We need a heavy air impact wrench for truck depots and plant maintenance crews. Their wheel nuts sit deep in the rims and are often rusted solid, so the drive has to reach at least 180 mm ahead of the nose. It takes the No. 5 spline sockets they already own (14 teeth, 41.3 mm outside). On the usual 6.2 bar we want 1,800 Nm in both directions, held by one person with both hands and no reaction arm. Depot air can climb to 8.3 bar. The hose has a 1/2 NPT male end and mustn't wind up as the man turns the tool.

Keep it under 600 mm long and 16 kg. People work in thick gloves: the trigger should need no more than 25 N even at 8.3 bar, and the steadying hand needs 25 mm of clearance over an 80 mm palm. That hold will also be used for lifting, so allow 400 N on it. We want three power steps each way that stay where they're set. It will be dropped, dragged over concrete and knocked against painted wheels, in oil and road dirt. Depots must be able to grease the hammering parts without stripping the tool, and get at them with a hex key when they wear.

We'll build 3,000 a year. It's a mid-priced tool: cost matters, but it comes after surviving the work. We're a machining and tool-building shop. Assembly is by hand at a bench, with a press and ordinary tools, and any die or mould has to pay for itself at that volume.

**Design reasoning**

**1,800 Nm from a motor a person can hold**

A held tool can pass only a small steady torque to the hands. A vane motor that fits a body about 116 mm across has a widest vane area of 12.9 x 55 mm. At 6.2 bar and 36.5 mm radius that gives 0.62 x 12.9 x 55 x 0.0365 = 16 Nm at the very most; after friction and back pressure I expect about 11.

Gearing 11 Nm up to 1,800 needs about 164:1, and the whole 1,800 Nm then comes back through the handle. That needs the reaction arm that the brief rules out. So the motor spins up a hammer, which strikes the drive.

I choose one blow a turn. A mean 7 Nm over 6.28 rad stores about 45 J. Two blows a turn would balance the side load but halve the energy of each. With an assumed 50 kNm/rad for drive, socket and bolt together, 45 J peaks at √(2 x 45 x 50,000) = 2,100 Nm. I size the drive for 2,400 Nm.

**Reach and the line of push**

The anvil stands 206 mm out of the nose in one piece. A short anvil with an extension bar would add a loose spline joint and more twist between blow and nut.

A pistol grip would make the tool shorter, but its hand sits below the axis, so 100 N of push at 100 mm tips the socket with 10 Nm. A closed D-handle behind the motor puts the hand almost on the axis. It takes the length to 529 mm, which the limit allows. The other hand holds a closed loop on the side of the hammer case, with its bar 114 mm from the axis. There 16 Nm of motor torque is felt as about 140 N, and at 8.3 bar it would be about 190 N.

**A hammer without a pin**

A dog rocks inside a rotating cage and strikes a jaw on the anvil. At 2,400 Nm and a lever of about 20 mm the blow is 120 kN. A 10 mm pin through the dog would see 120,000 / (2 x 78.5) = 764 MPa in double shear, and a thicker one would take metal out of the dog. Instead the dog's round back lies in a 14 mm groove in the cage wall. Over the jaw's 37.6 mm that is a nominal bearing pressure of about 230 MPa. Two slack trunnions keep the dog in place and take none of the blow.

Dog face and jaw flank share a 20 mm arc about the pivot, so they meet flat at any depth and don't hook. The cam on the rotor rocks the dog out when the nut resists; a lobe on the anvil tips it in again after most of a turn. No spring is needed, and the symmetrical shape works both ways.

Cage, ring, dog and cam are 16MnCr5, carburised for hard faces over a tough core. The anvil is 36NiCrMo16, hardened through, which is stronger than 42CrMo4 at this thickness. Its 32 mm spline core carries 16 x 2,400 / (π x 0.032³) = 373 MPa in shear, ignoring the teeth.

**Motor and end plates**

Six phenolic vanes run in a 73 mm iron cylinder, round a 60 mm rotor set 6.4 mm off centre. At full stroke 9.4 mm of each 22.3 mm vane stays in its slot at mid-length; its lower end corners lift 0.4 mm out, but only close to the exhaust. Aluminium plates close the ends, with 0.05 mm of play a side; they are to be hard-anodised, which isn't in the model yet. The front bearing has a 25 mm bore, so it passes over the rotor's 24.5 mm spline.

**Air, trigger and power steps**

A plain valve over the 11.8 mm throat would be held shut by 109 mm² x 0.83 = 91 N. With the rod 16 mm from the trigger pivot and the finger about 30 mm from it, that is 48 N of pull, nearly twice the limit. A hole through the valve therefore leads line air above a piston almost as wide as the throat, which cancels most of the load.

A rotary spool feeds one side of the motor or the other and sets the opening, up to the full 8.5 mm port. A sprung ball drops into six seats in the knob, three each way. The hose screws into a swivel whose stem turns in the inlet bushing.

**Shapes that suit 3,000 a year**

- The motor housing is die-cast in A380. It has even walls, and the die saves much machining on every piece.
- Handle and loop are thick, so they are gravity die-cast in A356, each with one main parting plane. Air passages are drilled straight. The handle's heavy foot needs a riser.
- The hammer case is sand-cast steel with a wall round the cage that is 6 mm thick, and 4.5 mm beside the screws' flutes. It is bored for the bushing and the housing register.
- Cage, ring, cam and anvil are forged, then machined, hardened and ground. The anvil's fillets are shot-peened last. The dog is milled from bar.
- Valve parts are turned. Boot, cover and grip pad are pressed rubber, which protects painted wheels and the tool's own corners.
- Gaskets and the foam silencer are cut on steel-rule dies.

Bearings, seals, O-rings, circlips, pins, screws, grease nipple, screen and socket ring are bought in standard sizes.

**Bench assembly**

1. Press the reverse sleeve and rod guide into the handle. Fit spool, detent and knob, then trigger, valve and inlet.
2. Press the bearings into the end plates. Stack front plate, rotor, vanes, cylinder and rear plate on dowels, and fit the circlips.
3. Glue the silencer into the housing, slide the motor in, and pull on the cover. Four M8 screws hold the handle and clamp the motor through a 1 mm gasket.
4. Grease the clutch and slide it onto the rotor spline.
5. Pass the case, with its bronze bushing and seal, over the anvil and fix it with four M8 screws.
6. Add boot, nipple, socket ring and loop. Test both ways.

**Check against the brief**

- Reach: met, 206 mm against 180.
- Sockets: the spline is 14 teeth and 41.3 mm outside; fit and retention are to be tested with real sockets.
- Length: met, 529 mm against 600, from the anvil's tip to the back of the handle.
- Mass: met, about 14.5 kg against 16. My own working goals of 511 mm and 12.6 kg are both overrun.
- 1,800 Nm both ways: to be tested; the estimate is about 2,000 Nm or more on a stiff bolt.
- No reaction arm: none is drawn, and the torque sum above leaves at most about 190 N on the loop. Whether one person can hold that, and comfort under the blows, is to be tested.
- 8.3 bar: not yet met by the anvil and the cage wall, as told below; the rest is to be tested. The handle's foot is thick and its passages need sound metal, so the first castings are sectioned and leak-tested.
- Hose: the swivel has a 1/2 NPTF thread and turns freely; sealing is to be tested.
- Trigger: to be tested; I estimate 18 N at 8.3 bar.
- Power steps: met in number, with three seats each way. Whether the sprung ball holds them under the blows is to be tested.
- Glove room: met. The loop's bar has a radius of 15 mm and clears its mounting tab by 114 - 15 - 72 = 27 mm, or 25.8 mm over the rear screw's head, which stands 1.2 mm proud of the tab. The head's edge lies 10 mm ahead of the bar's middle, so the true gap is √(10² + 40.8²) - 15 = 27 mm, with 2 mm to spare for casting tolerance. The loop's arms stand about 110 mm apart at the bar, which takes the 80 mm palm. With the bar at 111 mm the tab would leave only 24 mm, 1 mm too little, and the head about the same.
- 400 N on the hold: to be proof-tested. Upward it acts 52 mm from the case pad, so 21 Nm over screws 41 mm apart adds about 510 N to an M6. Straight outward it acts 15 mm behind the rear screw, which then takes 400 x 53 / 38 = 560 N. Both are small for an M6; the loop casting is what needs the test.
- Greasing and access: met, by an outside nipple and four hex-socket screws.
- Knocks, oil and dirt: to be tested.
- Cost: not costed, so no die or mould is shown yet to pay for itself at 3,000 a year; its price must be set against the machining it saves before it is ordered.

The weak spots are in hard use. The price of one blow a turn is a side load on the anvil, and in 42CrMo4 its fillets would be near their fatigue limit at 2,400 Nm. A stiff bolt may go above that, most of all at 8.3 bar. On a nut that doesn't yield at all, rebound also slows the hammer from its roughly 700 blows a minute. Such hammering should be kept to a few seconds at a time. But rusted nuts are this tool's daily work and a breaking anvil can hurt the man. Sockets and clutch leave no room for a thicker one, so the anvil has the stronger 36NiCrMo16 and shot-peened fillets. Whether these are enough isn't shown yet: before release it must be fatigue-tested at 8.3 bar on a bolt that doesn't turn. There 45 x 8.3 / 6.2 = 60 J gives √(2 x 60 x 50,000) = 2,450 Nm, and up to √(2 x 60 x 86,000) = 3,200 Nm if only the anvil twists, taken as a steel bar 41.3 mm thick and 265 mm long. That is a third above 2,400 Nm. At 6.2 bar the same sum still gives √(2 x 45 x 86,000) = 2,800 Nm, so until the anvil has passed, the tool isn't fit for either pressure. Its fillets must first be worked out at 3,200 Nm with the side load; if they fall short, the blow's energy must come down.

The cage wall behind the dog is open too. Its 760 MPa at 2,000 Nm becomes about 1,200 MPa at 3,200 Nm, above the usual core strength of 16MnCr5. It needs a stronger steel or a smaller blow, unless a closer stress sum clears it.

design.py (build123d, millimetres) builds the pieces and their assembly, and ends with product, the parts list, where each made piece names the folder of its shop programs. Its other words: bodies: what moves as one, the first standing still; joins: how the copies of a body hold; joints: a tree, each at 0 in the pose drawn; holds_by: the pair that keeps a setting, or hand, or load; stops: copies that meet at the end of a range; loops: pins that close a linkage; followers: pushed along until they touch; springs: their two ends; order: each copy with the way it comes from, and how far; show: about six seconds of the product at work; stands: false if it is held, hung or bolted down; along: threaded on before the wire is fixed; pushed: stays until it is moved on; yearly: how many are made in a year; spec: the ratings, loads, sizes and flows of such a product. Part 1 of 2:

FILE: design.py
"""Inline pneumatic impact wrench: six-vane motor, rocking-dog clutch, long No. 5 spline anvil."""
from functools import cache
from math import acos, asin, atan2, cos, degrees, hypot, pi, radians, sin, sqrt, tan

from build123d import *


# Stations along the tool, from the nose face. Pieces on this axis are drawn along their own Z, with Y up.
AXIS_HEIGHT = 113
X_TIP, X_BUSHING, X_COVER, X_JOINT, X_REAR = -206, 1, 127, 131, 205
X_RING, X_CAGE, X_DOG, X_CAM, X_ROTOR, X_WASHER, X_MOTOR = 40.3, 45, 55.2, 93, 107, 122, 144
GASKET, REAR_GASKET, END_PLAY = 0.5, 1, 0.2
X_HOUSING, X_HANDLE = X_JOINT + GASKET, X_REAR + REAR_GASKET

# The crowned square of flanges, housing and cover, and its M8 screws
SQUARE, BOLT_AT, CORNER_R = 58, 45, 8
BOLT_D, BOLT_HOLE = 8, 9
FRONT_BOLTS = [(a * BOLT_AT, b * BOLT_AT) for b in (1, -1) for a in (1, -1)]
REAR_BOLTS = [(a * BOLT_AT, z, seat) for z, seat in ((BOLT_AT, 11.5), (-34, 21.5)) for a in (1, -1)]

# The side loop's M6 screws, each on a conical spring washer
LOOP_BOLTS = [(87, 20.5), (87, -20.5), (125, 0)]
LOOP_BOLT_D, LOOP_BOLT_L, LOOP_HOLE, LOOP_HEAD_ROOM, LOOP_WASHER_T = 6, 16, 6.6, 13, 1.2

# Anvil. The drive is a No. 5 spline: 14 teeth, 10 pitch, 20 degrees
TEETH, MODULE, SPLINE_R, ROOT_R, ROOT_FILLET = 14, 2.54, 20.65, 16, 1.6
SPLINE_FULL, RUN_OUT_R = 29, 32
PILOT_R, PILOT_L, TIP_CENTRE = 16.3, 10, 2
GROOVE_AT, GROOVE_W, GROOVE_R = 5.5, 3.15, 13
WIRE_D, WIRE_R, WIRE_ARC = 2, 16.2, 325  # the split ring stands 0.9 above the pilot; the O-ring under it is its spring, and seals nothing
JOURNAL_R, JOURNAL_AT = 21, 201
JAW_R, JAW_EDGE_R, JAW_ROOT, JAW_FILLET = 25, 1, 15.5, 8.5
RAMP_AT, LOBE_ANGLE, LOBE_R, JAW_BACK = (17.6, 82), 105, 1.5, 17.8  # angles from the jaw
COLLAR_R, COLLAR_L, COLLAR_FILLET, TAIL_R, TAIL_L, TAIL_FILLET = 25.5, 3, 4, 13.5, 13, 2
COLLAR_AT, JAW_END = X_DOG - X_TIP - COLLAR_FILLET - COLLAR_L, X_CAM - X_TIP - END_PLAY
ANVIL_OUT = [(PILOT_R - 1, 0), (PILOT_R, 1), (PILOT_R, PILOT_L), (SPLINE_R, PILOT_L + 2.5), (SPLINE_R, JOURNAL_AT - 1), (JOURNAL_R - 0.06, JOURNAL_AT),
             (JOURNAL_R - 0.06, COLLAR_AT, 1), (COLLAR_R, COLLAR_AT), (COLLAR_R, JAW_END), (TAIL_R - 0.04, JAW_END, TAIL_FILLET), (TAIL_R - 0.04, JAW_END + TAIL_L - 0.5), (TAIL_R - 0.5, JAW_END + TAIL_L)]

# Nose bushing and seal
BUSH_R, BUSH_L, BUSH_FLANGE_R, BUSH_SEAT, SEAL_R, SEAL_L = 26.5, 39, 31, 35, 24, 4
BUSH_OUT = [(BUSH_R - 0.4, 0), (BUSH_R + 0.04, 1), (BUSH_R + 0.04, BUSH_SEAT), (BUSH_FLANGE_R, BUSH_SEAT), (BUSH_FLANGE_R, BUSH_L)]
BUSH_IN = [(SEAL_R, 0), (SEAL_R, SEAL_L + 1), (JOURNAL_R, SEAL_L + 1), (JOURNAL_R, BUSH_L - 1), (JOURNAL_R + 1, BUSH_L)]
SEAL_OUT = [(SEAL_R + 0.15, 0), (SEAL_R + 0.15, SEAL_L)]
SEAL_IN = [(JOURNAL_R + 0.5, 0), (JOURNAL_R - 0.3, SEAL_L - 1), (JOURNAL_R + 0.3, SEAL_L - 0.8), (JOURNAL_R + 1.2, 1.2), (SEAL_R - 1, 1.2), (SEAL_R - 1, SEAL_L)]  # one lip

# Grease goes from a nipple on the far side through the bushing, and along its way and the cage ring's into the clutch
X_NIPPLE, NIPPLE_D, NIPPLE_L, NIPPLE_ROOM, GREASE_W, GREASE_D, GREASE_DEPTH = 15, 6, 4.5, 13, 4, 3, 1.5
GREASE_AT = X_NIPPLE - X_BUSHING

# Hammer case and boot
NOSE_R, CASE_R, CASE_BORE_R, REGISTER_R, REGISTER_L = 31.5, 57.5, 51.5, 52.5, 4
CASE_OUT = [(NOSE_R, 0), (NOSE_R, 25, 9), (CASE_R, 39.5, 8), (CASE_R, X_JOINT)]
FLANGE_SEAT = X_BUSHING + BUSH_SEAT
CASE_IN = [(BUSH_R, 0), (BUSH_R, FLANGE_SEAT), (33, FLANGE_SEAT), (33, FLANGE_SEAT + 1.5), (42, FLANGE_SEAT + 1.5, 4), (CASE_BORE_R, 43, 4), (CASE_BORE_R, X_JOINT)]
FLARE, FLANGE_R, HEAD_SEAT, HEAD_ROOM, FLUTE, FLUTE_R = (107, 113.5), 73, 113, 14, (72, 109), 7.6
PAD_AT, PAD_W, PAD_FACE, PAD_STOCK = 71, 58, 62, 2
BOOT_WALL, BOOT_L, BEAD_AT, BEAD_W, BEAD_H, SEAM_AT, SEAM_W = 4, 62, 3.5, 4, 1.5, 47, 0.6
LUG_AT, LUG_L, LUG_W, LUG_R, LUG_GROUPS, LUG_PITCH = 38, 21, 12.5, 63.5, 5, 15

# Pinless clutch: the dog's round back lies in a groove of the cage's wall, which takes the blow. The ring slips into the mouth and only centres the anvil.
# 0.0045 kg m2 gather about 45 J in a turn, 520 to 720 times a minute: 2,000 Nm on a stiff bolt, with 100 kN on the jaw and 760 MPa in the wall
CAGE_R, CAGE_END_R, RING_R, THRUST_R, CAGE_WALL, PIVOT_AT, CRADLE_R = 49.5, 44, 42.5, 26.5, 7, 34, 7
ROOM_R, ROOM_AT, TANG_ROOM_R, TANG_ROOM_AT = 34.75, 1.1, 11, 24.5  # the room lies off centre, and so balances the dog
# The dog's faces and the jaw's flanks are one arc about the pivot: they bear flat however far the dog is in, and nothing hooks
FACE_R, FACE_ANGLES, DOG_ARCH, DOG_EDGE_R, DOG_THROAT_R, DOG_WAIST, ROCK, STRIKE_ANGLE = 20, (36, 68.6), 7.6, 1.2, 6.5, 2.5, 11, -51
DOG_BACK_R, FRONT_PIN_R, REAR_PIN_R, TRUNNION_L = CRADLE_R - 0.07, 5, CRADLE_R - 0.15, 7  # the trunnions are slack, and take none of the blow
TANG_R, TANG_AT, TANG_FILLET = 6, 10, 4  # the cam rocks the dog off a stalled jaw at a friction of up to 0.25
BRIDGE_GAP, BRIDGE_T, BRIDGE_DEPTH, BRIDGE_FILLET = 1.5, 2.5, 17.5, 1  # a bridge closes the arch behind the jaw's end, and roots the tang in both wings
CAM_R, CAM_T, CAM_HUB_R, NOTCH_AT, NOTCH_FILLET, WASHER_T = 30.5, 17, 17, 17.6, TANG_R, 2
ARCH_L, DOG_L = X_CAM - END_PLAY + BRIDGE_GAP - X_DOG, X_CAM + CAM_T - X_DOG
WING_L = ARCH_L + BRIDGE_T
STEP_AT, STEP_L, STEP_FILLET = 10, X_DOG + WING_L + TANG_FILLET + END_PLAY - X_CAM, 1.5  # a step in the cam and a bay in the cage clear the bridge
BAY_R, BAY_ANGLE, BAY_L = 10, 36, X_CAM + STEP_L - X_CAGE
MOUTH_L, ROOM_L, CAGE_FLOOR, CAGE_L = X_DOG - END_PLAY - X_CAGE, X_CAM + 1 - X_CAGE, X_CAM + CAM_T + END_PLAY - X_CAGE, X_WASHER - END_PLAY - X_CAGE
CAGE_OUT = [(CAGE_R - 3, 0), (CAGE_R, MOUTH_L), (CAGE_R, ROOM_L - 3), (CAGE_END_R, BAY_L + 4), (CAGE_END_R, CAGE_FLOOR + CAGE_WALL - 1), (CAGE_END_R - 1, CAGE_FLOOR + CAGE_WALL),
            (THRUST_R, CAGE_FLOOR + CAGE_WALL), (THRUST_R - 2, CAGE_L)]
CAGE_IN = [(RING_R, 0), (RING_R, MOUTH_L, 0.5), (CAM_R, MOUTH_L), (CAM_R, CAGE_FLOOR, 1), (CAM_HUB_R + 1, CAGE_FLOOR), (CAM_HUB_R, CAGE_FLOOR + 1), (CAM_HUB_R, CAGE_L)]
RING_HUB, RING_L, RING_SEAT = X_CAGE - X_RING, X_DOG - END_PLAY - X_RING, X_TIP + COLLAR_AT - END_PLAY - X_RING
RING_OUT = [(THRUST_R, 0), (THRUST_R + 2, RING_HUB), (RING_R - 0.02, RING_HUB), (RING_R - 0.02, RING_L - 0.6), (RING_R - 0.6, RING_L)]
RING_IN = [(JOURNAL_R - 0.02, 0), (JOURNAL_R - 0.02, RING_SEAT - 1), (JOURNAL_R + 1, RING_SEAT), (COLLAR_R + 0.5, RING_SEAT, 0.5), (COLLAR_R + 0.5, RING_L)]
RING_HOLE = 2 * FRONT_PIN_R + 0.4
CAM_L = X_WASHER + WASHER_T - END_PLAY - X_CAM
CAM_OUT = [(CAM_R - 0.04, 0), (CAM_R - 0.04, CAM_T - 1), (CAM_R - 1, CAM_T), (CAM_HUB_R - 0.04, CAM_T, 1), (CAM_HUB_R - 0.04, CAM_L - 1), (CAM_HUB_R - 1, CAM_L)]  # its rim passes the tail's load to the cage
DRIVE_TEETH, DRIVE_MODULE, DRIVE_L = 33, 0.7, 12
DRIVE_R = DRIVE_MODULE * (DRIVE_TEETH / 2 + 1)
CAM_BORE_R = DRIVE_R - 1.6 * DRIVE_MODULE
CAM_IN = [(TAIL_R + TAIL_FILLET, 0), (TAIL_R, TAIL_FILLET), (TAIL_R, TAIL_L + 0.5, 0.5), (CAM_BORE_R, TAIL_L + 0.5), (CAM_BORE_R, CAM_L - 2), (CAM_BORE_R + 2, CAM_L)]
NOTCH_SIDE = [(CAM_R / 2, CAM_R + 5), (TANG_R + 0.15, PIVOT_AT - TANG_AT + 1.2), (TANG_R + 0.15, NOTCH_AT, NOTCH_FILLET)]
NOTCH = [*NOTCH_SIDE, *[(-x, *rest) for x, *rest in NOTCH_SIDE[::-1]]]

# Motor. It sweeps 130 cm3 a turn, and gives 12.5 Nm near stall on 6.2 bar, less its friction
MOTOR_R, MOTOR_L, BORE_R, ROTOR_R, OFFSET, SIDE_PLAY = 44, 55, 36.5, 30, 6.4, 0.05
CYLINDER_R, CYLINDER_AT = 45, 1  # its outside lies off centre too: flush with the plates below, and proud of them over the bore
VANES, VANE_T, VANE_H, VANE_END_H, VANE_KNEE = 6, 4, 22.3, 12.5, 10
SLOT_W, SLOT_FLOOR, SLOT_FLAT, SAW_R = 4.2, 7.3, 3, 40  # the floor rises at both ends, well clear of the shoulders, where the blows stop the rotor
BEARING_BORE_R, BEARING_MID_R, BEARING_R, BEARING_W = 10, 13.5, 21, 12  # 6004-2RS at the rear, on a k5 shaft and in an N7 seat
SHAFT_R, BEARING_SEAT_R, SHOULDER_R, WEB = BEARING_BORE_R + 0.004, BEARING_R - 0.01, 12, 3
FRONT_BORE_R, FRONT_MID_R, FRONT_BEARING_W = 12.5, 15, 9  # 61905-2RS at the front, in a like seat; it passes over the spline
FRONT_SHAFT_R, FRONT_SHOULDER_R = FRONT_BORE_R + 0.004, 13.5
HUB_R, FRONT_FLANGE, REAR_FLANGE = 26, 6.5, X_REAR - X_MOTOR - MOTOR_L  # the stack ends flush; the thick gasket gives 0.3 under the screws, and clamps it
FRONT_PLATE_L, REAR_PLATE_L = X_MOTOR - X_WASHER - WASHER_T, WEB + BEARING_W + 5
SHAFT_CLIP, BORE_CLIP = (9.5, 2.6, 4, 1.2), (22.25, -4.1, -5.9, 1.75)  # DIN 471 and 472 locate the rear bearing: groove radius, width, lugs, thickness
PORT_D, VENT_D, VENT_Z = 8.5, 7, -45
BLEED_D, BLEED_Z, BLEED_L = 3, 3.25, 28  # it leads the air that leaks toward a bearing off to the exhaust
FEEDS, INLETS = [(12, -35), (-12, -35)], [(24.5, -14), (-24.5, -14)]
INLET_W, INLET_DEPTH, EXHAUSTS, EXHAUST_SIZE = 9, 12, (13.5, 27.5, 41.5), (20, 10)
DOWELS, DOWEL_D, DOWEL_L, DOWEL_IN = [(36, -15), (-36, -15)], 5, 20, (14, 8)
LIFT_R, LIFT_ANGLES, LIFT_W, LIFT_DEPTH = 18, (19, 75), 4, 1.5
ADMIT_R, ADMIT_ANGLES, ADMIT_W, ADMIT_DEPTH = 32.5, (38, 96), 4, 3.5
BODY_AT = X_MOTOR - X_ROTOR
BODY_END, NECK_R, NECK_FILLET = BODY_AT + MOTOR_L, DRIVE_R - 2.4 * DRIVE_MODULE, 1.5
ROTOR_OUT = [(DRIVE_R - 0.6, 0), (DRIVE_R, 0.6), (DRIVE_R, DRIVE_L), (NECK_R, DRIVE_L, NECK_FILLET), (NECK_R, BODY_AT - WEB - FRONT_BEARING_W, NECK_FILLET),
             (FRONT_SHAFT_R, BODY_AT - WEB - FRONT_BEARING_W), (FRONT_SHAFT_R, BODY_AT - WEB), (FRONT_SHOULDER_R, BODY_AT - WEB), (FRONT_SHOULDER_R, BODY_AT + SIDE_PLAY), (ROTOR_R, BODY_AT + SIDE_PLAY),
             (ROTOR_R, BODY_END - SIDE_PLAY), (SHOULDER_R, BODY_END - SIDE_PLAY), (SHOULDER_R, BODY_END + WEB), (SHAFT_R, BODY_END + WEB),
             (SHAFT_R, BODY_END + WEB + BEARING_W + 3), (SHAFT_R - 0.6, BODY_END + WEB + BEARING_W + 3.6)]

# Motor housing
HOUSING_L, HOUSING_WALL, HOUSING_TAPER, HOUSING_FLOOR = X_REAR - X_HOUSING, 3.5, 1, X_MOTOR - FRONT_FLANGE - X_HOUSING
BOSS_R, SPIGOT_L, THREAD_L = 7, 3.5, 19
OUTLETS, OUTLET_D = [(x, z) for x in (-12, 0, 12) for z in (27, 39, 51)], 9
SILENCER_SIZE, SILENCER_T, SILENCER_AT = (46, 46), 10, 53.5  # a pad over the outlets, pinched by the cylinder

# Cover
COVER_L, COVER_LIP, COVER_WALL = X_HANDLE - GASKET - X_COVER, X_HOUSING - X_COVER, 3.6
WINDOW_AT, WINDOW_SIZE, PANEL_AT, PANEL_SIZE = 41, (45, 37), (42, 4), (56, 54)
RIBS_AT, RIB_W, RIB_H, RIB_FROM, RAIL_AT, RAIL_R = (13, 31, 49), 12, 2.6, (31, 47), 52, 6.5

# Rear handle, from its flange face: X rearward, Z up. A row is (inner point, outer point, half width, fullness)
GRIP_ROWS = [((-5, 20), (-5, 58), 47, 3), ((18, 32), (9, 66), 42, 2.8), ((30, 52), (25, 72.5), 30, 2.6), ((43, 62), (45, 75.5), 20, 2.6),
             ((56, 63), (67, 76), 16.5, 2.6), ((62.5, 57), (90, 70.5), 16, 2.8), ((64.5, 44), (105, 50), 16, 3), ((67, 26), (110.5, 26), 16, 3),
             ((78, 3), (113.5, 3), 15.5, 2.6), ((81, -17), (114.5, -17), 15.5, 2.5), ((73, -34), (114.5, -34), 17, 2.5), ((50, -47), (114.5, -47), 19.5, 2.8)]
SHELF_ROWS = [((x, low), (x, high), half, n) for x, low, high, half, n in ((8, -53, -30, 52, 5), (26, -53, -35, 51, 5), (45, -53.5, -38, 41, 5), (70, -54, -40, 30, 4.5),
              (95, -55, -41, 22.5, 4), (108, -55, -41.5, 17, 3.5), (114.5, -54.5, -42, 10, 3), (117, -52, -44, 3, 2.5))]
GUSSET_ROWS = [((x, low), (x, -45), half, 6) for x, low, half in ((6, -53, 22), (22, -58.5, 21.5), (40, -66, 18.5))]  # wall round the feed passages
FLANGE_T, FLANGE_CROWN_R, FLANGE_LEAN, WASHER_ROOM = 22, 350, 5, 17
FOOT_Z, FOOT_R, SPOOL_X, THROTTLE_X = -86, 19, 40.5, 94.5
HUB_DEPTH, DOWEL_DEPTH, VENT_L = 14, 7, 30.5
GRIP_PAD_ROWS, GRIP_PAD_W, GRIP_PAD_T = GRIP_ROWS[4:10], 13, 2

# Trigger. A pull of 16 N at 6.2 bar, or 18 N at 8.3, cracks the valve; it lifts 3.5 mm
PIVOT, STOP_PIN, PULL, HEEL_GAP = (78.5, 12), (92.5, 24), 13.5, 0.8
PIN_SMALL, PIVOT_PIN_L, GRIP_PIN_L = 4, 20, 30
LEVER_T, BUTTON_W = 5, 16
LEVER_OUTLINE = [(-3, -8, 5), (7, -6, 4), (10, 0, 2), (20, 0, 2), (20, 20, 4), (-7, 21, 4), (-15, 38, 3), (-24, 36, 3), (-11, 12, 6), (-11, 1, 8)]
BUTTON_OUTLINE = [(-39, 43, 1.5), (-30, 45.5, 8), (-9, 44, 3), (-5, 10, 1.5), (-13, 10, 1.5), (-16, 15, 4), (-29, 16, 3), (-31, 29, 30)]
POCKET_OUTLINE = [(52, 19, 2), (77.5, 19, 3), (82.5, 61, 4), (45, 65, 2)]
SLIT_OUTLINE = [(60, 2, 2), (102, 2, 4), (105.5, 35, 4), (60, 42, 2)]

# Throttle: a balanced poppet. A hole along it leads line air above its piston, which is nearly as wide as the throat. Heights as in the handle
THROAT_D, BARREL_D, GUIDE_D, BARREL_Z = 11.8, 11.5, 11, (-49, -36)  # each bore lets the next one's piece pass
ROD_D, ROD_L, SEAT_Z, SEAT_CONE, GUIDE_Z, GUIDE_L, ROD_ROOM_D = 4, 50, -64, 1.85, -31, 24, 4.5
SEAL_Z, VALVE_HEAD_R, SPIGOT_R, STALK_R, PISTON_R, PISTON_Z, BALANCE_D = -62.75, 8, 4.5, 2.75, BARREL_D / 2 - 0.04, (16.5, 21.5), (2.5, 1.5)
VALVE_OUT = [(SPIGOT_R - 0.7, -4.5), (SPIGOT_R, -3.8), (SPIGOT_R, -3.25), (VALVE_HEAD_R, -3.25), (VALVE_HEAD_R, -1.4), (5.3, -1.25), (5.3, 1.8), (4.6, 2.5), (STALK_R, 2.5),
             (STALK_R, PISTON_Z[0]), (PISTON_R, PISTON_Z[0]), (PISTON_R, PISTON_Z[1] - 0.4), (PISTON_R - 0.4, PISTON_Z[1]), (3.5, PISTON_Z[1]), (3.5, 30)]
VALVE_GROOVES = [(4, -1.25, 2.5), (4.45, 18, 2)]  # radius, height, width: the O-rings of seat and piston
VALVE_HOLE = PIVOT[1] - HEEL_GAP - ROD_L - SEAL_Z
BALANCE_Z, GLAND_R, GLAND_L = VALVE_HOLE - 1.2, 3.3, 2
SUPPLY_Z = (-55, -65.8)
PLUG_D, PLUG_PITCH, PLUG_L, PLUG_AT = 10, 1, 8, 19

# Inlet bushing, M24 x 1.5 into the handle, and its swivel, 1/2 NPTF for the hose; heights from the handle's foot
INLET_AF, INLET_HEX, INLET_THREAD, INLET_PITCH, INLET_IN = 30, 9, 24, 1.5, 11
SWIVEL_R, SWIVEL_AF, INLET_L = 14.5, 27, 27
NPT_D, NPT_PITCH, NPT_HEIGHT, NPT_TAPER, NPT_L, NPT_DRILL, NPT_DRILL_L = 21.22, 1.814, 1.45, 1 / 16, 13, 18, 15.8  # 1/2-14 NPTF, ASME B1.20.3; NPT_D is at the mouth
RELIEF_R, RELIEF_L, INLET_SEAL_R, SCREEN_T, FUNNEL_R = 10.8, 3.15, 12.75, 0.5, 7
SOCKET_R, SWIVEL_BORE_R, CHAMBER_R, LEDGE_Z, SWIVEL_TOP = 7.5, 4.75, 5.75, 4, INLET_IN + 2.5  # the stem runs right through the inlet
SWIVEL_CLIP = (7.15, 2.2, 3.6, 1)  # DIN 471
SWIVEL_GROOVES = [(6.3, 0, 2), (SWIVEL_CLIP[0], INLET_IN, 1.1)]  # radius, height, width: O-ring and circlip
THROTTLE_SPRING = dict(wire=0.8, outer=11, active_coils=3.5, free_length=26, fitted_length=SEAL_Z + VALVE_OUT[2][1] - FOOT_Z - LEDGE_Z)  # all the air passes between its coils

# Reverse valve, heights from the handle's foot; its angles count from straight ahead
SLEEVE_R, SLEEVE_L, SPOOL_R, SPOOL_L, SPOOL_ROOM = 13, 39, 10, 39.5, 44.5
PORT_Z, PORT_ANGLE, SETTINGS, NECK_Z, SPOOL_NECK_R = 32.5, 55, (10, 22, 55), (18.5, 26), 4.5  # the settings open 4, 16 and 57 mm2 of the port
CHANNEL_W, CHANNEL_FLOOR, SCALLOP_R, SCALLOP_AT, SCALLOP_ANGLE = 9, 3.5, 6, 10.5, 112
O_GROOVE_Z, O_GROOVE_W, O_GROOVE_R = 13.5, 3.15, 8

KEEPER_Z, KEEPER_AT, KEEPER_W, KEEPER_PLAY = 9.5, 10.5, 4.4, 0.25
STEM_R, STEM_L = 6, 13
KNOB_R, KNOB_L, KNOB_GAP, KNOB_COLLAR, KNOB_AF, KNOB_PIN_Z, KNOB_PIN_L = 18.5, 22, 0.5, 10.5, 30, -6, 36
BALL_D, DETENT_AT, DETENT_D, DETENT_L, SEAT_D = 4, 16, 4.1, 12, 3
BALL_Z = BALL_D / sqrt(2) - SEAT_D / 2 - KNOB_GAP
DETENT_SPRING = dict(wire=0.5, outer=3.8, active_coils=7, free_length=12, fitted_length=DETENT_L - BALL_Z - BALL_D / 2)

# Side loop, in the tool's axes. A row is (X of its middle, inner Y and Z, outer Y and Z)
LOOP_ROWS = [(93.5, -72, 0, -60.5, 0), (94, -72, 25, -60.5, 27), (97, -74, 41, -64.5, 45), (103.5, -80, 53.5, -73, 61.5), (115, -91, 59, -89, 70.5), (128.5, -103, 58, -103, 69.5), (139.5, -114, 55, -114, 66)]
LOOP_HALF, LOOP_FACE, TAB_END, TAB_W, LOOP_SEAT = 17, 72, 135, 57, 68
BAR_AT, BAR_OUT = (140, -114), [(15, 36, 300), (16.8, 66.3, 3), (0, 67)]
BLEND_ROWS = [(38, (141, -126), (140, -100), 12), (46, (141, -126), (139.5, -98.5), 14), (52, (142, -126), (137, -97), 15), (56, (144, -126), (131, -95.5), 15.5),
              (59, (146, -125), (123, -93), 15), (62, (148, -123), (118, -91), 13)]  # Z, its two ends, half width
DRAFT, SEAT_DRAFT = 2, 0.6


def polar(r, angle):
    return r * cos(radians(angle)), r * sin(radians(angle))


def outline(points):
    """A closed sketch through (x, y) or (x, y, corner radius)."""
    with BuildSketch() as s:
        with BuildLine():
            Polyline(*[p[:2] for p in points], close=True)
        make_face()
        for p in points:
            if len(p) > 2:
                fillet(s.vertices().sort_by_distance((*p[:2], 0))[0], p[2])
    return s.sketch


def turned(outer, inner=None):
    """A body about Z between two profiles of (radius, z), both rising."""
    inner = inner or [(0, outer[0][1]), (0, outer[-1][1])]
    with BuildPart() as p:
        with BuildSketch(Plane.XZ):
            add(outline([*outer, *inner[::-1]]))
        revolve(axis=Axis.Z)
    return p.part


def rod(d, start, end):
    """A round bar or hole from one point to another."""
    way = Vector(end) - Vector(start)
    return Solid.make_cylinder(d / 2, way.length, Plane(start, z_dir=way))


def drilled(d, start, end):
    """A hole that ends in the drill's point."""
    way = Vector(end) - Vector(start)
    return Plane(start, z_dir=way) * turned([(d / 2, 0), (d / 2, way.length)], [(0, 0), (0, way.length + 0.3 * d)])


def tube(outer_r, inner_r, length):
    return turned([(outer_r, 0), (outer_r, length)], [(inner_r, 0), (inner_r, length)])


def grooves(sizes, from_r):
    """Rings that cut grooves of (radius, z, width) in a round piece."""
    return [Pos(0, 0, z) * tube(max(r, from_r), min(r, from_r), width) for r, z, width in sizes]


def room_round(section, floor, length, r):
    """What is cut away round a section, from a floor that meets it in a radius."""
    with BuildPart() as p:
        with BuildSketch(Plane.XY.offset(floor)):
            Rectangle(4 * JAW_R, 4 * JAW_R)
            add(section, mode=Mode.SUBTRACT)
        extrude(amount=length)
        fillet(p.faces().sort_by(Axis.Z)[0 if length > 0 else -1].inner_wires()[0].edges(), r)
    return p.part


def clip_groove(clip, z):
    """The groove that holds a circlip against a bearing's end at z."""
    return clip[0], z - 0.1, clip[-1] + 0.1


def grease_way(length):
    """A broached way along a bore for the anvil's journal, on the side of +X."""
    return Pos(0, -GREASE_D / 2) * Solid.make_box(JOURNAL_R + GREASE_DEPTH, GREASE_D, length)


@cache
def square(grow=0):
    """The crowned square, grown or shrunk all round."""
    crown = SQUARE - CORNER_R - BOLT_AT
    side_r = (BOLT_AT ** 2 + crown ** 2) / (2 * crown)
    dx, dy = polar(CORNER_R + grow, degrees(asin(BOLT_AT / side_r)))
    x, y, diagonal = BOLT_AT + dx, BOLT_AT + dy, BOLT_AT + (CORNER_R + grow) / sqrt(2)
    with BuildSketch() as s:
        with BuildLine():
            for turn in range(0, 360, 90):
                points = [Vector(p).rotate(Axis.Z, turn) for p in ((x, -y), (SQUARE + grow, 0), (x, y), (diagonal, diagonal), (y, x))]
                ThreePointArc(points[:3])
                ThreePointArc(points[2:])
        make_face()
    return s.sketch


def lofted(*levels):
    """Straight-walled body through (z, sketch) levels."""
    return Solid.make_loft([sketch.face().outer_wire().moved(Pos(0, 0, z)) for z, sketch in levels], ruled=True)


def oval(a, b, half, n, pull):
    """A cast section: it spans a to b on the parting and stands half to each side, with draft; n 2 is round, 6 nearly square."""
    mid, across, halves = (Vector(a) + b) / 2, (Vector(b) - a) / 2, []
    lean = tan(radians(DRAFT)) * half / across.length
    for side in (1, -1):
        rise = Vector(pull) * half * side
        spots = [polar((abs(cos(k * pi / 16)) ** n + sin(k * pi / 16) ** n) ** (-1 / n), k * 180 / 16) for k in range(17)]
        points = [mid + across * side * u * (1 - lean * v) + rise * v for u, v in spots]
        ways = [(rise * way - across * side * lean) * (pi / 16) for way in (1, -1)]
        halves.append(Edge.make_spline(points, ways, parameters=list(range(17)), scale=False))
    return Wire(halves)


def skin(rows):
    """A flowing body of the rear handle, parted at y = 0."""
    return Solid.make_loft([oval((a[0], 0, a[1]), (b[0], 0, b[1]), half, n, (0, 1, 0)) for a, b, half, n in rows])


def half_gap(r, teeth, module):
    """Half the angle of the gap between involute teeth of 20 degrees, at radius r."""
    involute = lambda angle: tan(angle) - angle
    return degrees(pi / 2 / teeth - involute(radians(20)) + involute(acos(min(module * teeth / 2 * cos(radians(20)) / r, 1))))


def tooth_gap(teeth, module, root_r, tip_r, root_fillet):
    """One gap of a spline, about +X."""
    foot_r = root_r + root_fillet
    flank = [polar(r, half_gap(r, teeth, module)) for r in (foot_r, (foot_r + tip_r) / 2, tip_r + 0.2)]
    with BuildSketch() as s:
        with BuildLine():
            arc = ThreePointArc(flank)
            foot = TangentArc(flank[0], (root_r, 0), tangent=-(arc % 0))
            Polyline((root_r, 0), (tip_r + 1, 0), (tip_r + 1, flank[2][1]), flank[2])
        make_face()
        mirror(about=Plane.XZ)
    return s.sketch


def on_flank(r):
    """Where the jaw's right flank is r from the axis."""
    return polar(r, 90 + STRIKE_ANGLE + degrees(acos((PIVOT_AT ** 2 + r ** 2 - FACE_R ** 2) / (2 * PIVOT_AT * r))))


@cache
def jaw_section():
    """The anvil inside the clutch: the jaw up, a lobe each side, and a back that rises evenly to the lobes and throws the dog in."""
    edge, root, lobe = on_flank(JAW_R), on_flank(JAW_ROOT), polar(JAW_R, 90 - LOBE_ANGLE)
    flip = lambda q: (-q[0], q[1])
    with BuildSketch() as s:
        with BuildLine():
            RadiusArc(edge, root, -FACE_R)
            ThreePointArc(root, polar(RAMP_AT[0], 90 - RAMP_AT[1]), lobe)
            mirror(about=Plane.YZ)
            ThreePointArc(edge, (0, JAW_R), flip(edge))
            ThreePointArc(lobe, (0, -JAW_BACK), flip(lobe))
        make_face()
        for corner, r in ((edge, JAW_EDGE_R), (root, JAW_FILLET), (lobe, LOBE_R)):
            fillet([s.vertices().sort_by_distance((*at, 0))[0] for at in (corner, flip(corner))], r)
    return s.sketch


def make_anvil():
    with BuildPart() as gap:
        section = Pos(0, 0, SPLINE_FULL) * tooth_gap(TEETH, MODULE, ROOT_R, SPLINE_R, ROOT_FILLET)
        extrude(section, SPLINE_FULL, dir=(0, 0, -1))
        revolve(section, Axis((ROOT_R + RUN_OUT_R, 0, SPLINE_FULL), (0, 1, 0)), 40)
    round_the_jaw = room_round(jaw_section(), COLLAR_AT + COLLAR_L, WING_L + TAIL_L, COLLAR_FILLET)
    with BuildPart() as p:
        add(turned(ANVIL_OUT))
        add(grooves([(GROOVE_R, GROOVE_AT, GROOVE_W)], SPLINE_R), mode=Mode.SUBTRACT)
        Cone(TIP_CENTRE, 0, TIP_CENTRE / tan(radians(30)), align=(Align.CENTER, Align.CENTER, Align.MIN), mode=Mode.SUBTRACT)
        with PolarLocations(0, TEETH):
            add(gap.part, mode=Mode.SUBTRACT)
        add(round_the_jaw, mode=Mode.SUBTRACT)
    return p.part


def make_bushing():
    with BuildPart() as p:
        add(turned(BUSH_OUT, BUSH_IN))
        for r, from_r in ((JOURNAL_R + GREASE_DEPTH, JOURNAL_R - 1), (BUSH_R - GREASE_DEPTH, BUSH_R + 1)):
            add(grooves([(r, GREASE_AT - GREASE_W / 2, GREASE_W)], from_r), mode=Mode.SUBTRACT)
        add([rod(GREASE_D - 0.5, (0, 0, GREASE_AT), (BUSH_R, 0, GREASE_AT)), grease_way(BUSH_L)], mode=Mode.SUBTRACT)
    return p.part


@cache
def case_outside():
    with BuildPart() as p:
        extrude(square(), X_JOINT + 10, dir=(0, 0, 1))
        add(turned([*CASE_OUT[:-1], (CASE_R, FLARE[0], 4), (FLANGE_R, FLARE[1]), (FLANGE_R, X_JOINT + 10)]), mode=Mode.INTERSECT)
        with BuildSketch(Plane.YZ.offset(-PAD_FACE - PAD_STOCK)), Locations((0, (PAD_AT + X_JOINT + 20) / 2)):
            RectangleRounded(PAD_W - 3, X_JOINT + 20 - PAD_AT, 8)
        extrude(amount=20, taper=-8)
        flute = turned([(FLUTE_R, z, 6) for z in FLUTE])  # it lets the screw in
        with Locations(FRONT_BOLTS):
            add(flute, mode=Mode.SUBTRACT)
    return p.part


def make_hammer_case():
    with BuildPart() as p:
        add(case_outside())
        split(bisect_by=Plane.XY.offset(X_JOINT), keep=Keep.BOTTOM)
        split(bisect_by=Plane.YZ.offset(-PAD_FACE), keep=Keep.TOP)
        add(turned(CASE_IN), mode=Mode.SUBTRACT)
        add(rod(2 * REGISTER_R, (0, 0, X_JOINT - REGISTER_L), (0, 0, X_JOINT)), mode=Mode.SUBTRACT)
        add(Pos(0, 0, BEAD_AT) * tube(CASE_R, NOSE_R - BEAD_H, BEAD_W), mode=Mode.SUBTRACT)  # for the boot's bead
        for x, y in FRONT_BOLTS:
            add([rod(HEAD_ROOM, (x, y, FLARE[0] - 6), (x, y, HEAD_SEAT)), rod(BOLT_HOLE, (x, y, FLARE[0]), (x, y, X_JOINT))], mode=Mode.SUBTRACT)
        add([rod(LOOP_BOLT_D, (-PAD_FACE, y, z), (-40, y, z)) for z, y in LOOP_BOLTS], mode=Mode.SUBTRACT)
        add(rod(NIPPLE_D, (0, 0, X_NIPPLE), (NOSE_R, 0, X_NIPPLE)), mode=Mode.SUBTRACT)
    return p.part


def make_boot():
    nose, skirt = NOSE_R + BOOT_WALL, CASE_R + BOOT_WALL
    inner = [(NOSE_R, 0.5), (NOSE_R, BEAD_AT), (NOSE_R - BEAD_H, BEAD_AT + 0.3), (NOSE_R - BEAD_H, BEAD_AT + BEAD_W - 1.5), (NOSE_R, BEAD_AT + BEAD_W), *CASE_OUT[1:-1], (CASE_R, BOOT_L)]
    with BuildPart() as lug:
        with BuildSketch(Plane.YZ.offset(skirt - 3)), Locations((0, LUG_AT + LUG_L / 2)):
            RectangleRounded(LUG_W, LUG_L, 3)
        extrude(amount=LUG_R - skirt + 3)
        fillet(lug.edges().group_by(Axis.X)[-1], 1.5)
    with BuildPart() as p:
        add(turned([(nose, 0.5, 2), (nose, 22.5, 9), (skirt, 37, 7), (skirt, BOOT_L, 1.5)], inner))
        add(grooves([(skirt - SEAM_W / 2, SEAM_AT, SEAM_W)], LUG_R), mode=Mode.SUBTRACT)
        add(rod(NIPPLE_ROOM, (0, 0, X_NIPPLE), (CASE_R, 0, X_NIPPLE)), mode=Mode.SUBTRACT)
        for step in (-LUG_PITCH, 0, LUG_PITCH):
            with PolarLocations(0, LUG_GROUPS, 90 + step):
                add(lug.part)
    return p.part


def loop_rows():
    return [(x, yi, -zi, yo, -zo) for x, yi, zi, yo, zo in LOOP_ROWS[:0:-1]] + LOOP_ROWS


@cache
def loop_casting():
    seat_r = LOOP_HEAD_ROOM / 2
    bar = outline([(0, -BAR_OUT[-1][1]), *[(r, -z, *f) for r, z, *f in BAR_OUT[-2::-1]], *BAR_OUT])
    with BuildPart() as tab:
        with BuildSketch(Plane.YZ.offset(LOOP_ROWS[0][0])), Locations((0.25 - LOOP_FACE, 0)):
            Rectangle(LOOP_FACE - PAD_FACE + 2, TAB_W + 2, align=(Align.MIN, Align.CENTER))
        extrude(amount=TAB_END - LOOP_ROWS[0][0], taper=1.5)
        fillet(tab.edges().filter_by(lambda e: e.length < TAB_W / 2).group_by(Axis.X)[-1], 8)
        with BuildSketch(Plane((LOOP_BOLTS[-1][0] - seat_r, -LOOP_SEAT, 0), polar(1, SEAT_DRAFT), polar(1, SEAT_DRAFT - 90))):  # the third screw's seat is cast, open behind
            add(outline([(0, seat_r, seat_r - 0.5), (0, -seat_r, seat_r - 0.5), (3 * seat_r, -seat_r - 0.5), (3 * seat_r, seat_r + 0.5)]))
        extrude(amount=LOOP_HEAD_ROOM, dir=(0, -1, 0), mode=Mode.SUBTRACT)
    with BuildPart() as p:
        with BuildSketch(Plane.XZ.offset(-BAR_AT[1])), Locations((BAR_AT[0], 0)):
            add(bar)
        revolve(axis=Axis((*BAR_AT, 0), (0, 0, 1)))
        add(Solid.make_loft([oval((x, yi, zi), (x, yo, zo), LOOP_HALF - 1.5 * (yi == BAR_AT[1]), 5, (1, 0, 0)) for x, yi, zi, yo, zo in loop_rows()]))
        add(tab.part)
        blend = Solid.make_loft([oval((*a, z), (*b, z), half, 2.4, (1, 0, 0)) for z, a, b, half in BLEND_ROWS])  # the bar flares into the band
        add([blend, blend.mirror(Plane.XY)])
    return p.part


def make_side_loop():
    with BuildPart() as p:
        add(loop_casting())
        split(bisect_by=Plane.XZ.offset(PAD_FACE), keep=Keep.TOP)
        add([rod(LOOP_HOLE, (x, 0, z), (x, -LOOP_FACE, z)) for x, z in LOOP_BOLTS], mode=Mode.SUBTRACT)
        add([rod(LOOP_HEAD_ROOM, (x, -LOOP_SEAT, z), (x, -LOOP_FACE - 2, z)) for x, z in LOOP_BOLTS[:2]], mode=Mode.SUBTRACT)
    return p.part


def make_case_gasket():
    with BuildPart() as p:
        with BuildSketch():
            add(square())
            Circle(REGISTER_R + 0.3, mode=Mode.SUBTRACT)
            with Locations(FRONT_BOLTS):
                Circle(BOLT_HOLE / 2, mode=Mode.SUBTRACT)
        extrude(amount=GASKET)
    return p.part


def bay_section():
    """Along the room's wall, as far as the dog's wings swing."""
    with BuildSketch() as s, Locations((0, ROOM_AT)):
        SlotArc(Edge.make_circle(ROOM_R - BAY_R, start_angle=90 - BAY_ANGLE, end_angle=90 + BAY_ANGLE), 2 * BAY_R)
    return s.sketch


def make_cage():
    with BuildPart() as bay:
        extrude(bay_section(), BAY_L, dir=(0, 0, 1))
        fillet(bay.edges().group_by(Axis.Z)[-1], 1)
    with BuildPart() as p:
        add(turned(CAGE_OUT, CAGE_IN))
        for r, y, depth in ((ROOM_R, ROOM_AT, ROOM_L), (TANG_ROOM_R, TANG_ROOM_AT, CAGE_FLOOR)):
            add(Pos(0, y) * turned([(r, 0), (r, depth, 1)]), mode=Mode.SUBTRACT)
        add(bay.part, mode=Mode.SUBTRACT)
        add(rod(2 * CRADLE_R, (0, PIVOT_AT, 0), (0, PIVOT_AT, CAGE_L)), mode=Mode.SUBTRACT)
    return p.part


def make_cage_ring():
    with BuildPart() as p:
        add(turned(RING_OUT, RING_IN))
        add([rod(RING_HOLE, (0, PIVOT_AT, 0), (0, PIVOT_AT, RING_L)), Rot(0, 0, 90) * grease_way(RING_L)], mode=Mode.SUBTRACT)
    return p.part


@cache
def dog_section(arch=DOG_ARCH):
    """About the pivot: the round back, a striking face each side, an arch that rides over the anvil, shoulders that stop on the cage."""
    tip, shoulder = (polar(FACE_R, angle - 90) for angle in FACE_ANGLES)
    with BuildSketch() as s:
        with BuildLine():
            Line((0, -DOG_WAIST), shoulder)
            RadiusArc(shoulder, tip, FACE_R)
            mirror(about=Plane.YZ)
            ThreePointArc(tip, (0, -arch), (-tip[0], tip[1]))
        make_face()
        fillet(s.vertices().sort_by(Axis.Y)[:4], DOG_EDGE_R)
        Circle(DOG_BACK_R)
        fillet([s.vertices().sort_by_distance((x, -DOG_BACK_R / 2, 0))[0] for x in (DOG_BACK_R, -DOG_BACK_R)], DOG_THROAT_R)
    return s.sketch


@cache
def tang_section():
    """The dog's rear end, which lies in the cam's notch."""
    with BuildSketch() as s:
        Circle(REAR_PIN_R)
        with Locations((0, -TANG_AT)):
            Circle(TANG_R)
        fillet(s.vertices().filter_by_position(Axis.Y, 1 - TANG_AT, -1), DOG_THROAT_R)
    return s.sketch


def make_dog():
    ahead, behind = room_round(dog_section(), ARCH_L, -DOG_L, BRIDGE_FILLET), room_round(tang_section(), WING_L, DOG_L, TANG_FILLET)
    with BuildPart() as p:
        extrude(dog_section(BRIDGE_DEPTH), DOG_L, dir=(0, 0, 1))
        add([ahead, behind], mode=Mode.SUBTRACT)
        for r, z in ((FRONT_PIN_R, -TRUNNION_L / 2), (REAR_PIN_R, DOG_L + TRUNNION_L / 2)):
            with Locations((0, 0, z)):
                Cylinder(r, TRUNNION_L, rotation=(0, 0, -90))
    return p.part


def drive_hole():
    """Corners of the cam's broached spline, 0.05 clear of the rotor's teeth."""
    radii, corners = [DRIVE_R - depth * DRIVE_MODULE for depth in (1.7, 1.2, 0.6, -0.2)], []
    for k in range(DRIVE_TEETH):
        flank = [(r, half_gap(r, DRIVE_TEETH, DRIVE_MODULE) - degrees(0.05 / r)) for r in radii]
        corners += [polar(r, k * 360 / DRIVE_TEETH - a) for r, a in flank[::-1]] + [polar(r, k * 360 / DRIVE_TEETH + a) for r, a in flank]
    return corners


def make_cam():
    with BuildPart() as p:
        add(turned(CAM_OUT, CAM_IN))
        with BuildSketch(Plane.YZ):
            add(outline([(STEP_AT, -1), (CAM_R + 1, -1), (CAM_R + 1, STEP_L), (STEP_AT, STEP_L, STEP_FILLET)]))
        extrude(amount=CAM_R, both=True, mode=Mode.SUBTRACT)
        with BuildSketch():
            add([outline(NOTCH), outline(drive_hole())])
        extrude(amount=CAM_L, both=True, mode=Mode.SUBTRACT)
    return p.part


def make_thrust_washer():
    return tube(HUB_R, CAM_HUB_R + 0.3, WASHER_T)

def make_rotor():
    with BuildPart() as slot:
        with BuildSketch(Plane.XZ), Locations((0, BODY_AT + MOTOR_L / 2)):
            SlotCenterToCenter(SLOT_FLAT, 2 * SAW_R, rotation=90)
        extrude(amount=SLOT_W / 2, both=True)
    with BuildPart() as p:
        add(turned(ROTOR_OUT))
        with BuildSketch(), PolarLocations(0, DRIVE_TEETH):
            add(tooth_gap(DRIVE_TEETH, DRIVE_MODULE, DRIVE_R - 2.25 * DRIVE_MODULE, DRIVE_R, 0.6 * DRIVE_MODULE))
        extrude(amount=DRIVE_L + NECK_FILLET, mode=Mode.SUBTRACT)
        with PolarLocations(SLOT_FLOOR + SAW_R, VANES):
            add(slot.part, mode=Mode.SUBTRACT)
        add(grooves([clip_groove(SHAFT_CLIP, BODY_END + WEB + BEARING_W)], SHOULDER_R), mode=Mode.SUBTRACT)
    return p.part


@cache
def vane_section():
    """Tip on x = 0; the back falls away at both ends, and lets air in beneath."""
    half = MOTOR_L / 2 - 2 * SIDE_PLAY
    side = [(0, half), (-VANE_END_H, half), (-VANE_H, VANE_KNEE, 25)]
    return outline([*side, *[(x, -y, *r) for x, y, *r in side[::-1]]])


def make_vane():
    with BuildPart() as p:
        extrude(vane_section(), VANE_T / 2, both=True)
        fillet(p.edges().filter_by(Axis.Y).group_by(Axis.X)[-1], VANE_T / 2 - 0.001)
    return p.part


def inlet_recesses():
    with BuildSketch() as s:
        for feed, inlet in zip(FEEDS, INLETS):
            SlotCenterPoint((Vector(feed) + inlet) / 2, inlet, INLET_W)
    return s.sketch


def make_cylinder():
    with BuildPart() as p:
        add(rod(2 * CYLINDER_R, (0, CYLINDER_AT, 0), (0, CYLINDER_AT, MOTOR_L)))
        add(rod(2 * BORE_R, (0, OFFSET, 0), (0, OFFSET, MOTOR_L)), mode=Mode.SUBTRACT)
        add([rod(PORT_D, (*at, MOTOR_L), (*at, 0)) for at in FEEDS], mode=Mode.SUBTRACT)
        with BuildSketch(Plane.XY, Plane.XY.offset(MOTOR_L - INLET_DEPTH)):
            add(inlet_recesses())
        extrude(amount=INLET_DEPTH, mode=Mode.SUBTRACT)
        for at in DOWELS:
            add([rod(DOWEL_D - 0.01, (*at, 0), (*at, DOWEL_IN[0] + 1)), rod(DOWEL_D - 0.01, (*at, MOTOR_L), (*at, MOTOR_L - DOWEL_IN[1] - 1))], mode=Mode.SUBTRACT)
        with BuildSketch(Plane.XZ), Locations([(0, z) for z in EXHAUSTS]):
            SlotOverall(*EXHAUST_SIZE)
        extrude(amount=-CYLINDER_AT - CYLINDER_R, mode=Mode.SUBTRACT)
    return p.part


def plate_profiles(flange, length, shoulder_r):
    return ([(MOTOR_R, 0), (MOTOR_R, flange), (HUB_R - 0.015, flange), (HUB_R - 0.015, length - 0.6), (HUB_R - 0.6, length)],
            [(shoulder_r + 0.25, 0), (shoulder_r + 0.25, WEB - 0.5), (BEARING_R - 3, WEB - 0.5), (BEARING_R - 3, WEB), (BEARING_SEAT_R, WEB), (BEARING_SEAT_R, length)])


def admission_grooves():
    """They keep a chamber open to its inlet until just before it reaches the exhaust."""
    with BuildSketch() as s:
        SlotArc(Edge.make_circle(ADMIT_R, start_angle=ADMIT_ANGLES[0] - 90, end_angle=ADMIT_ANGLES[1] - 90), ADMIT_W)
        mirror(about=Plane.YZ)
    return s.sketch


def end_plate(flange, length, shoulder_r):
    with BuildPart() as p:
        add(turned(*plate_profiles(flange, length, shoulder_r)))
        extrude(admission_grooves(), ADMIT_DEPTH, dir=(0, 0, 1), mode=Mode.SUBTRACT)
        add([rod(DOWEL_D + 0.02, (*at, 0), (*at, flange)) for at in DOWELS], mode=Mode.SUBTRACT)
        add(drilled(BLEED_D, (0, MOTOR_R, BLEED_Z), (0, MOTOR_R - BLEED_L, BLEED_Z)), mode=Mode.SUBTRACT)
    return p.part


def make_front_plate():
    return end_plate(FRONT_FLANGE, FRONT_PLATE_L, FRONT_SHOULDER_R)


def lift_grooves():
    """They lead air from each feed hole under the vanes."""
    with BuildSketch() as s:
        SlotArc(Edge.make_circle(LIFT_R, start_angle=LIFT_ANGLES[0] - 90, end_angle=LIFT_ANGLES[1] - 90), LIFT_W)
        SlotCenterPoint((Vector(polar(LIFT_R, LIFT_ANGLES[0] - 90)) + FEEDS[0]) / 2, FEEDS[0], LIFT_W)
        mirror(about=Plane.YZ)
    return s.sketch


def make_rear_plate():
    with BuildPart() as p:
        add(end_plate(REAR_FLANGE, REAR_PLATE_L, SHOULDER_R))
        with BuildSketch():
            with Locations(FEEDS):
                Circle(PORT_D / 2)
            with Locations((0, VENT_Z)):
                Circle(VENT_D / 2 + 1)
        extrude(amount=REAR_FLANGE, mode=Mode.SUBTRACT)
        extrude(lift_grooves(), LIFT_DEPTH, dir=(0, 0, 1), mode=Mode.SUBTRACT)
        add(grooves([clip_groove(BORE_CLIP, WEB + BEARING_W)], SHOULDER_R), mode=Mode.SUBTRACT)
    return p.part


def housing_room(grow):
    """Crowned sides between four corner posts."""
    middle, side, post, low = SQUARE - HOUSING_WALL + 1 + grow, SQUARE - 2 * HOUSING_WALL + grow, BOLT_AT - BOSS_R + grow, REAR_BOLTS[-1][1] + BOSS_R - grow
    half = [(post, side, 1.5), (post, post, BOSS_R), (side, post, 1.5), (middle, 0, 150), (side + 1.5, low, 1.5), (post, low, BOSS_R), (post, -side, 1.5)]
    return outline([(0, middle, 150), *half, (0, -middle, 150), *[(-x, y, r) for x, y, r in half[::-1]]])


def housing_shell(stock=0):
    """The outside and the room within, run on past both ends by stock; the die leaves along Z."""
    more = stock * HOUSING_TAPER / HOUSING_L
    return (lofted((-stock, square(-HOUSING_TAPER - more)), (HOUSING_L + stock, square(more))),
            lofted((HOUSING_FLOOR, housing_room(-1.5 * HOUSING_TAPER)), (HOUSING_L + stock, housing_room(1.5 * more))))


POSTS = sorted({*FRONT_BOLTS, *[bolt[:2] for bolt in REAR_BOLTS]})
POST_CORE = [(3.2, -1.2), (2.3, HOUSING_L / 2), (3.2, HOUSING_L + 1.2)]
SPIGOT_IN = [(REGISTER_R - HOUSING_WALL + 0.3, -SPIGOT_L), (REGISTER_R - HOUSING_WALL, 0)]


def make_motor_housing():
    outside, room = housing_shell()
    core = turned(POST_CORE)
    with BuildPart() as p:
        add(outside)
        add(turned([(REGISTER_R - 0.03, -SPIGOT_L), (REGISTER_R - 0.03, 0)], SPIGOT_IN))
        add([room, rod(2 * HUB_R, (0, 0, 0), (0, 0, HOUSING_FLOOR))], mode=Mode.SUBTRACT)
        with Locations(POSTS):
            add(core, mode=Mode.SUBTRACT)
        add([rod(BOLT_D, (x, y, 0), (x, y, THREAD_L)) for x, y in FRONT_BOLTS], mode=Mode.SUBTRACT)
        add([rod(BOLT_D, (x, y, HOUSING_L), (x, y, HOUSING_L - THREAD_L)) for x, y, _ in REAR_BOLTS], mode=Mode.SUBTRACT)
        add([rod(OUTLET_D, (x, -MOTOR_R, z), (x, -SQUARE, z)) for x, z in OUTLETS], mode=Mode.SUBTRACT)
    return p.part


def make_silencer():
    with BuildPart() as p:
        with BuildSketch():
            RectangleRounded(*SILENCER_SIZE, 4)
        extrude(amount=SILENCER_T)
    return p.part


def cover_room():
    with BuildPart() as p:
        extrude(square(), COVER_LIP, dir=(0, 0, 1))
        add(lofted((COVER_LIP, square(-HOUSING_TAPER)), (COVER_L, square())))
    return p.part


def make_cover():
    with BuildPart() as ribs:  # three over each upper corner
        with BuildSketch(*[Plane.XY.offset(z) for z in RIBS_AT]):
            add(outline([(RIB_FROM[0] - 6, SQUARE), (RIB_FROM[0] + 6, SQUARE + 10), (SQUARE + 10, SQUARE + 10), (SQUARE + 10, RIB_FROM[1] + 14), (SQUARE - 4, RIB_FROM[1] - 6)]))
            mirror(about=Plane.YZ)
            add(square(COVER_WALL + RIB_H), mode=Mode.INTERSECT)
        extrude(amount=RIB_W)
        fillet(ribs.edges().filter_by(GeomType.CIRCLE), 1)
    with BuildPart() as panels:  # a groove round the field on each side
        with BuildSketch(Plane.YZ), Locations(PANEL_AT[::-1]):
            RectangleRounded(*PANEL_SIZE, 8)
            RectangleRounded(PANEL_SIZE[0] - 8, PANEL_SIZE[1] - 8, 4, mode=Mode.SUBTRACT)
        extrude(amount=SQUARE + 10, both=True)
        extrude(square(COVER_WALL - 1.3), COVER_L, dir=(0, 0, 1), mode=Mode.SUBTRACT)
    with BuildPart() as p:
        extrude(square(COVER_WALL), COVER_L, dir=(0, 0, 1))
        fillet(p.edges().filter_by(GeomType.CIRCLE), 2)
        add(ribs.part)
        rail = turned([(RAIL_R, 2.5, 3), (RAIL_R, COVER_L - 2.5, 3)])
        with Locations((RAIL_AT, -RAIL_AT), (-RAIL_AT, -RAIL_AT)):
            add(rail)
        add(panels.part, mode=Mode.SUBTRACT)
        add(cover_room(), mode=Mode.SUBTRACT)
        with BuildSketch(Plane.XZ), Locations((0, WINDOW_AT)):  # a window above, the exhaust below
            RectangleRounded(*WINDOW_SIZE, 4)
        extrude(amount=2 * SQUARE, both=True, mode=Mode.SUBTRACT)
        with Locations((-SQUARE, 0, 0)):  # notch for the case's pad
            Box(20, PAD_W + 3, 2 * COVER_LIP, mode=Mode.SUBTRACT)
    return p.part


def make_rear_gasket():
    with BuildPart() as p:
        with BuildSketch():
            add(square())
            for at, d in REAR_GASKET_HOLES:
                with Locations(at):
                    Circle(d / 2, mode=Mode.SUBTRACT)
        extrude(amount=REAR_GASKET)
    return p.part


# The large hole follows the bore, so that the gasket presses the rear plate only where the cylinder backs it
REAR_GASKET_HOLES = [((0, OFFSET), 2 * (BORE_R - 2)), ((0, VENT_Z), VENT_D), *[(b[:2], BOLT_HOLE) for b in REAR_BOLTS], *[(at, PORT_D + 0.5) for at in FEEDS], *[(at, DOWEL_D + 0.5) for at in DOWELS]]
HANDLE_PINS = [PIVOT, STOP_PIN, (SPOOL_X - KEEPER_AT, FOOT_Z + KEEPER_Z)]
FEED_PASSAGES = [(Vector(0, y, z), Vector(SPOOL_X - 4, y * 0.95, FOOT_Z + PORT_Z - 3)) for y, z in FEEDS]
SUPPLY_WAY = (Vector(SPOOL_X, 0, SUPPLY_Z[1]) - Vector(THROTTLE_X, 0, SUPPLY_Z[0])).normalized()
PLUG_TOP = Vector(THROTTLE_X, 0, SUPPLY_Z[0]) - SUPPLY_WAY * PLUG_AT


@cache
def handle_casting():
    with BuildPart() as flange:
        extrude(Plane.YZ.offset(-6) * square(0.7), 3 * FLANGE_T, dir=(1, 0, 0))
        with Locations(Pos(FLANGE_T, 0, 0) * Rot(0, -FLANGE_LEAN, 0) * Pos(-FLANGE_CROWN_R, 0, 0)):
            Cylinder(FLANGE_CROWN_R, 4 * SQUARE, rotation=(0, 0, 180), mode=Mode.INTERSECT)
        fillet(flange.faces().sort_by(Axis.X)[-1].edges(), 4)
    with BuildPart() as p:
        add(flange.part)
        add([skin(SHELF_ROWS), skin(GUSSET_ROWS), skin(GRIP_ROWS)])
        with BuildSketch(Plane.XY.offset(FOOT_Z - 6)):
            SlotCenterPoint(((SPOOL_X + THROTTLE_X) / 2, 0), (THROTTLE_X + 0.5, 0), 2 * FOOT_R)
        extrude(amount=44)
        with Locations((SPOOL_X, -FOOT_R, FOOT_Z + 5)):  # the mark that the knob is set by
            Box(1.2, 1.2, 6, mode=Mode.SUBTRACT)
    return p.part


def trigger_pocket():
    with BuildPart() as p:
        extrude(Plane.XZ * outline(POCKET_OUTLINE), BUTTON_W / 2 + 1, both=True)
        extrude(Plane.XZ * outline(SLIT_OUTLINE), LEVER_T / 2 + 0.5, both=True)
    return p.part
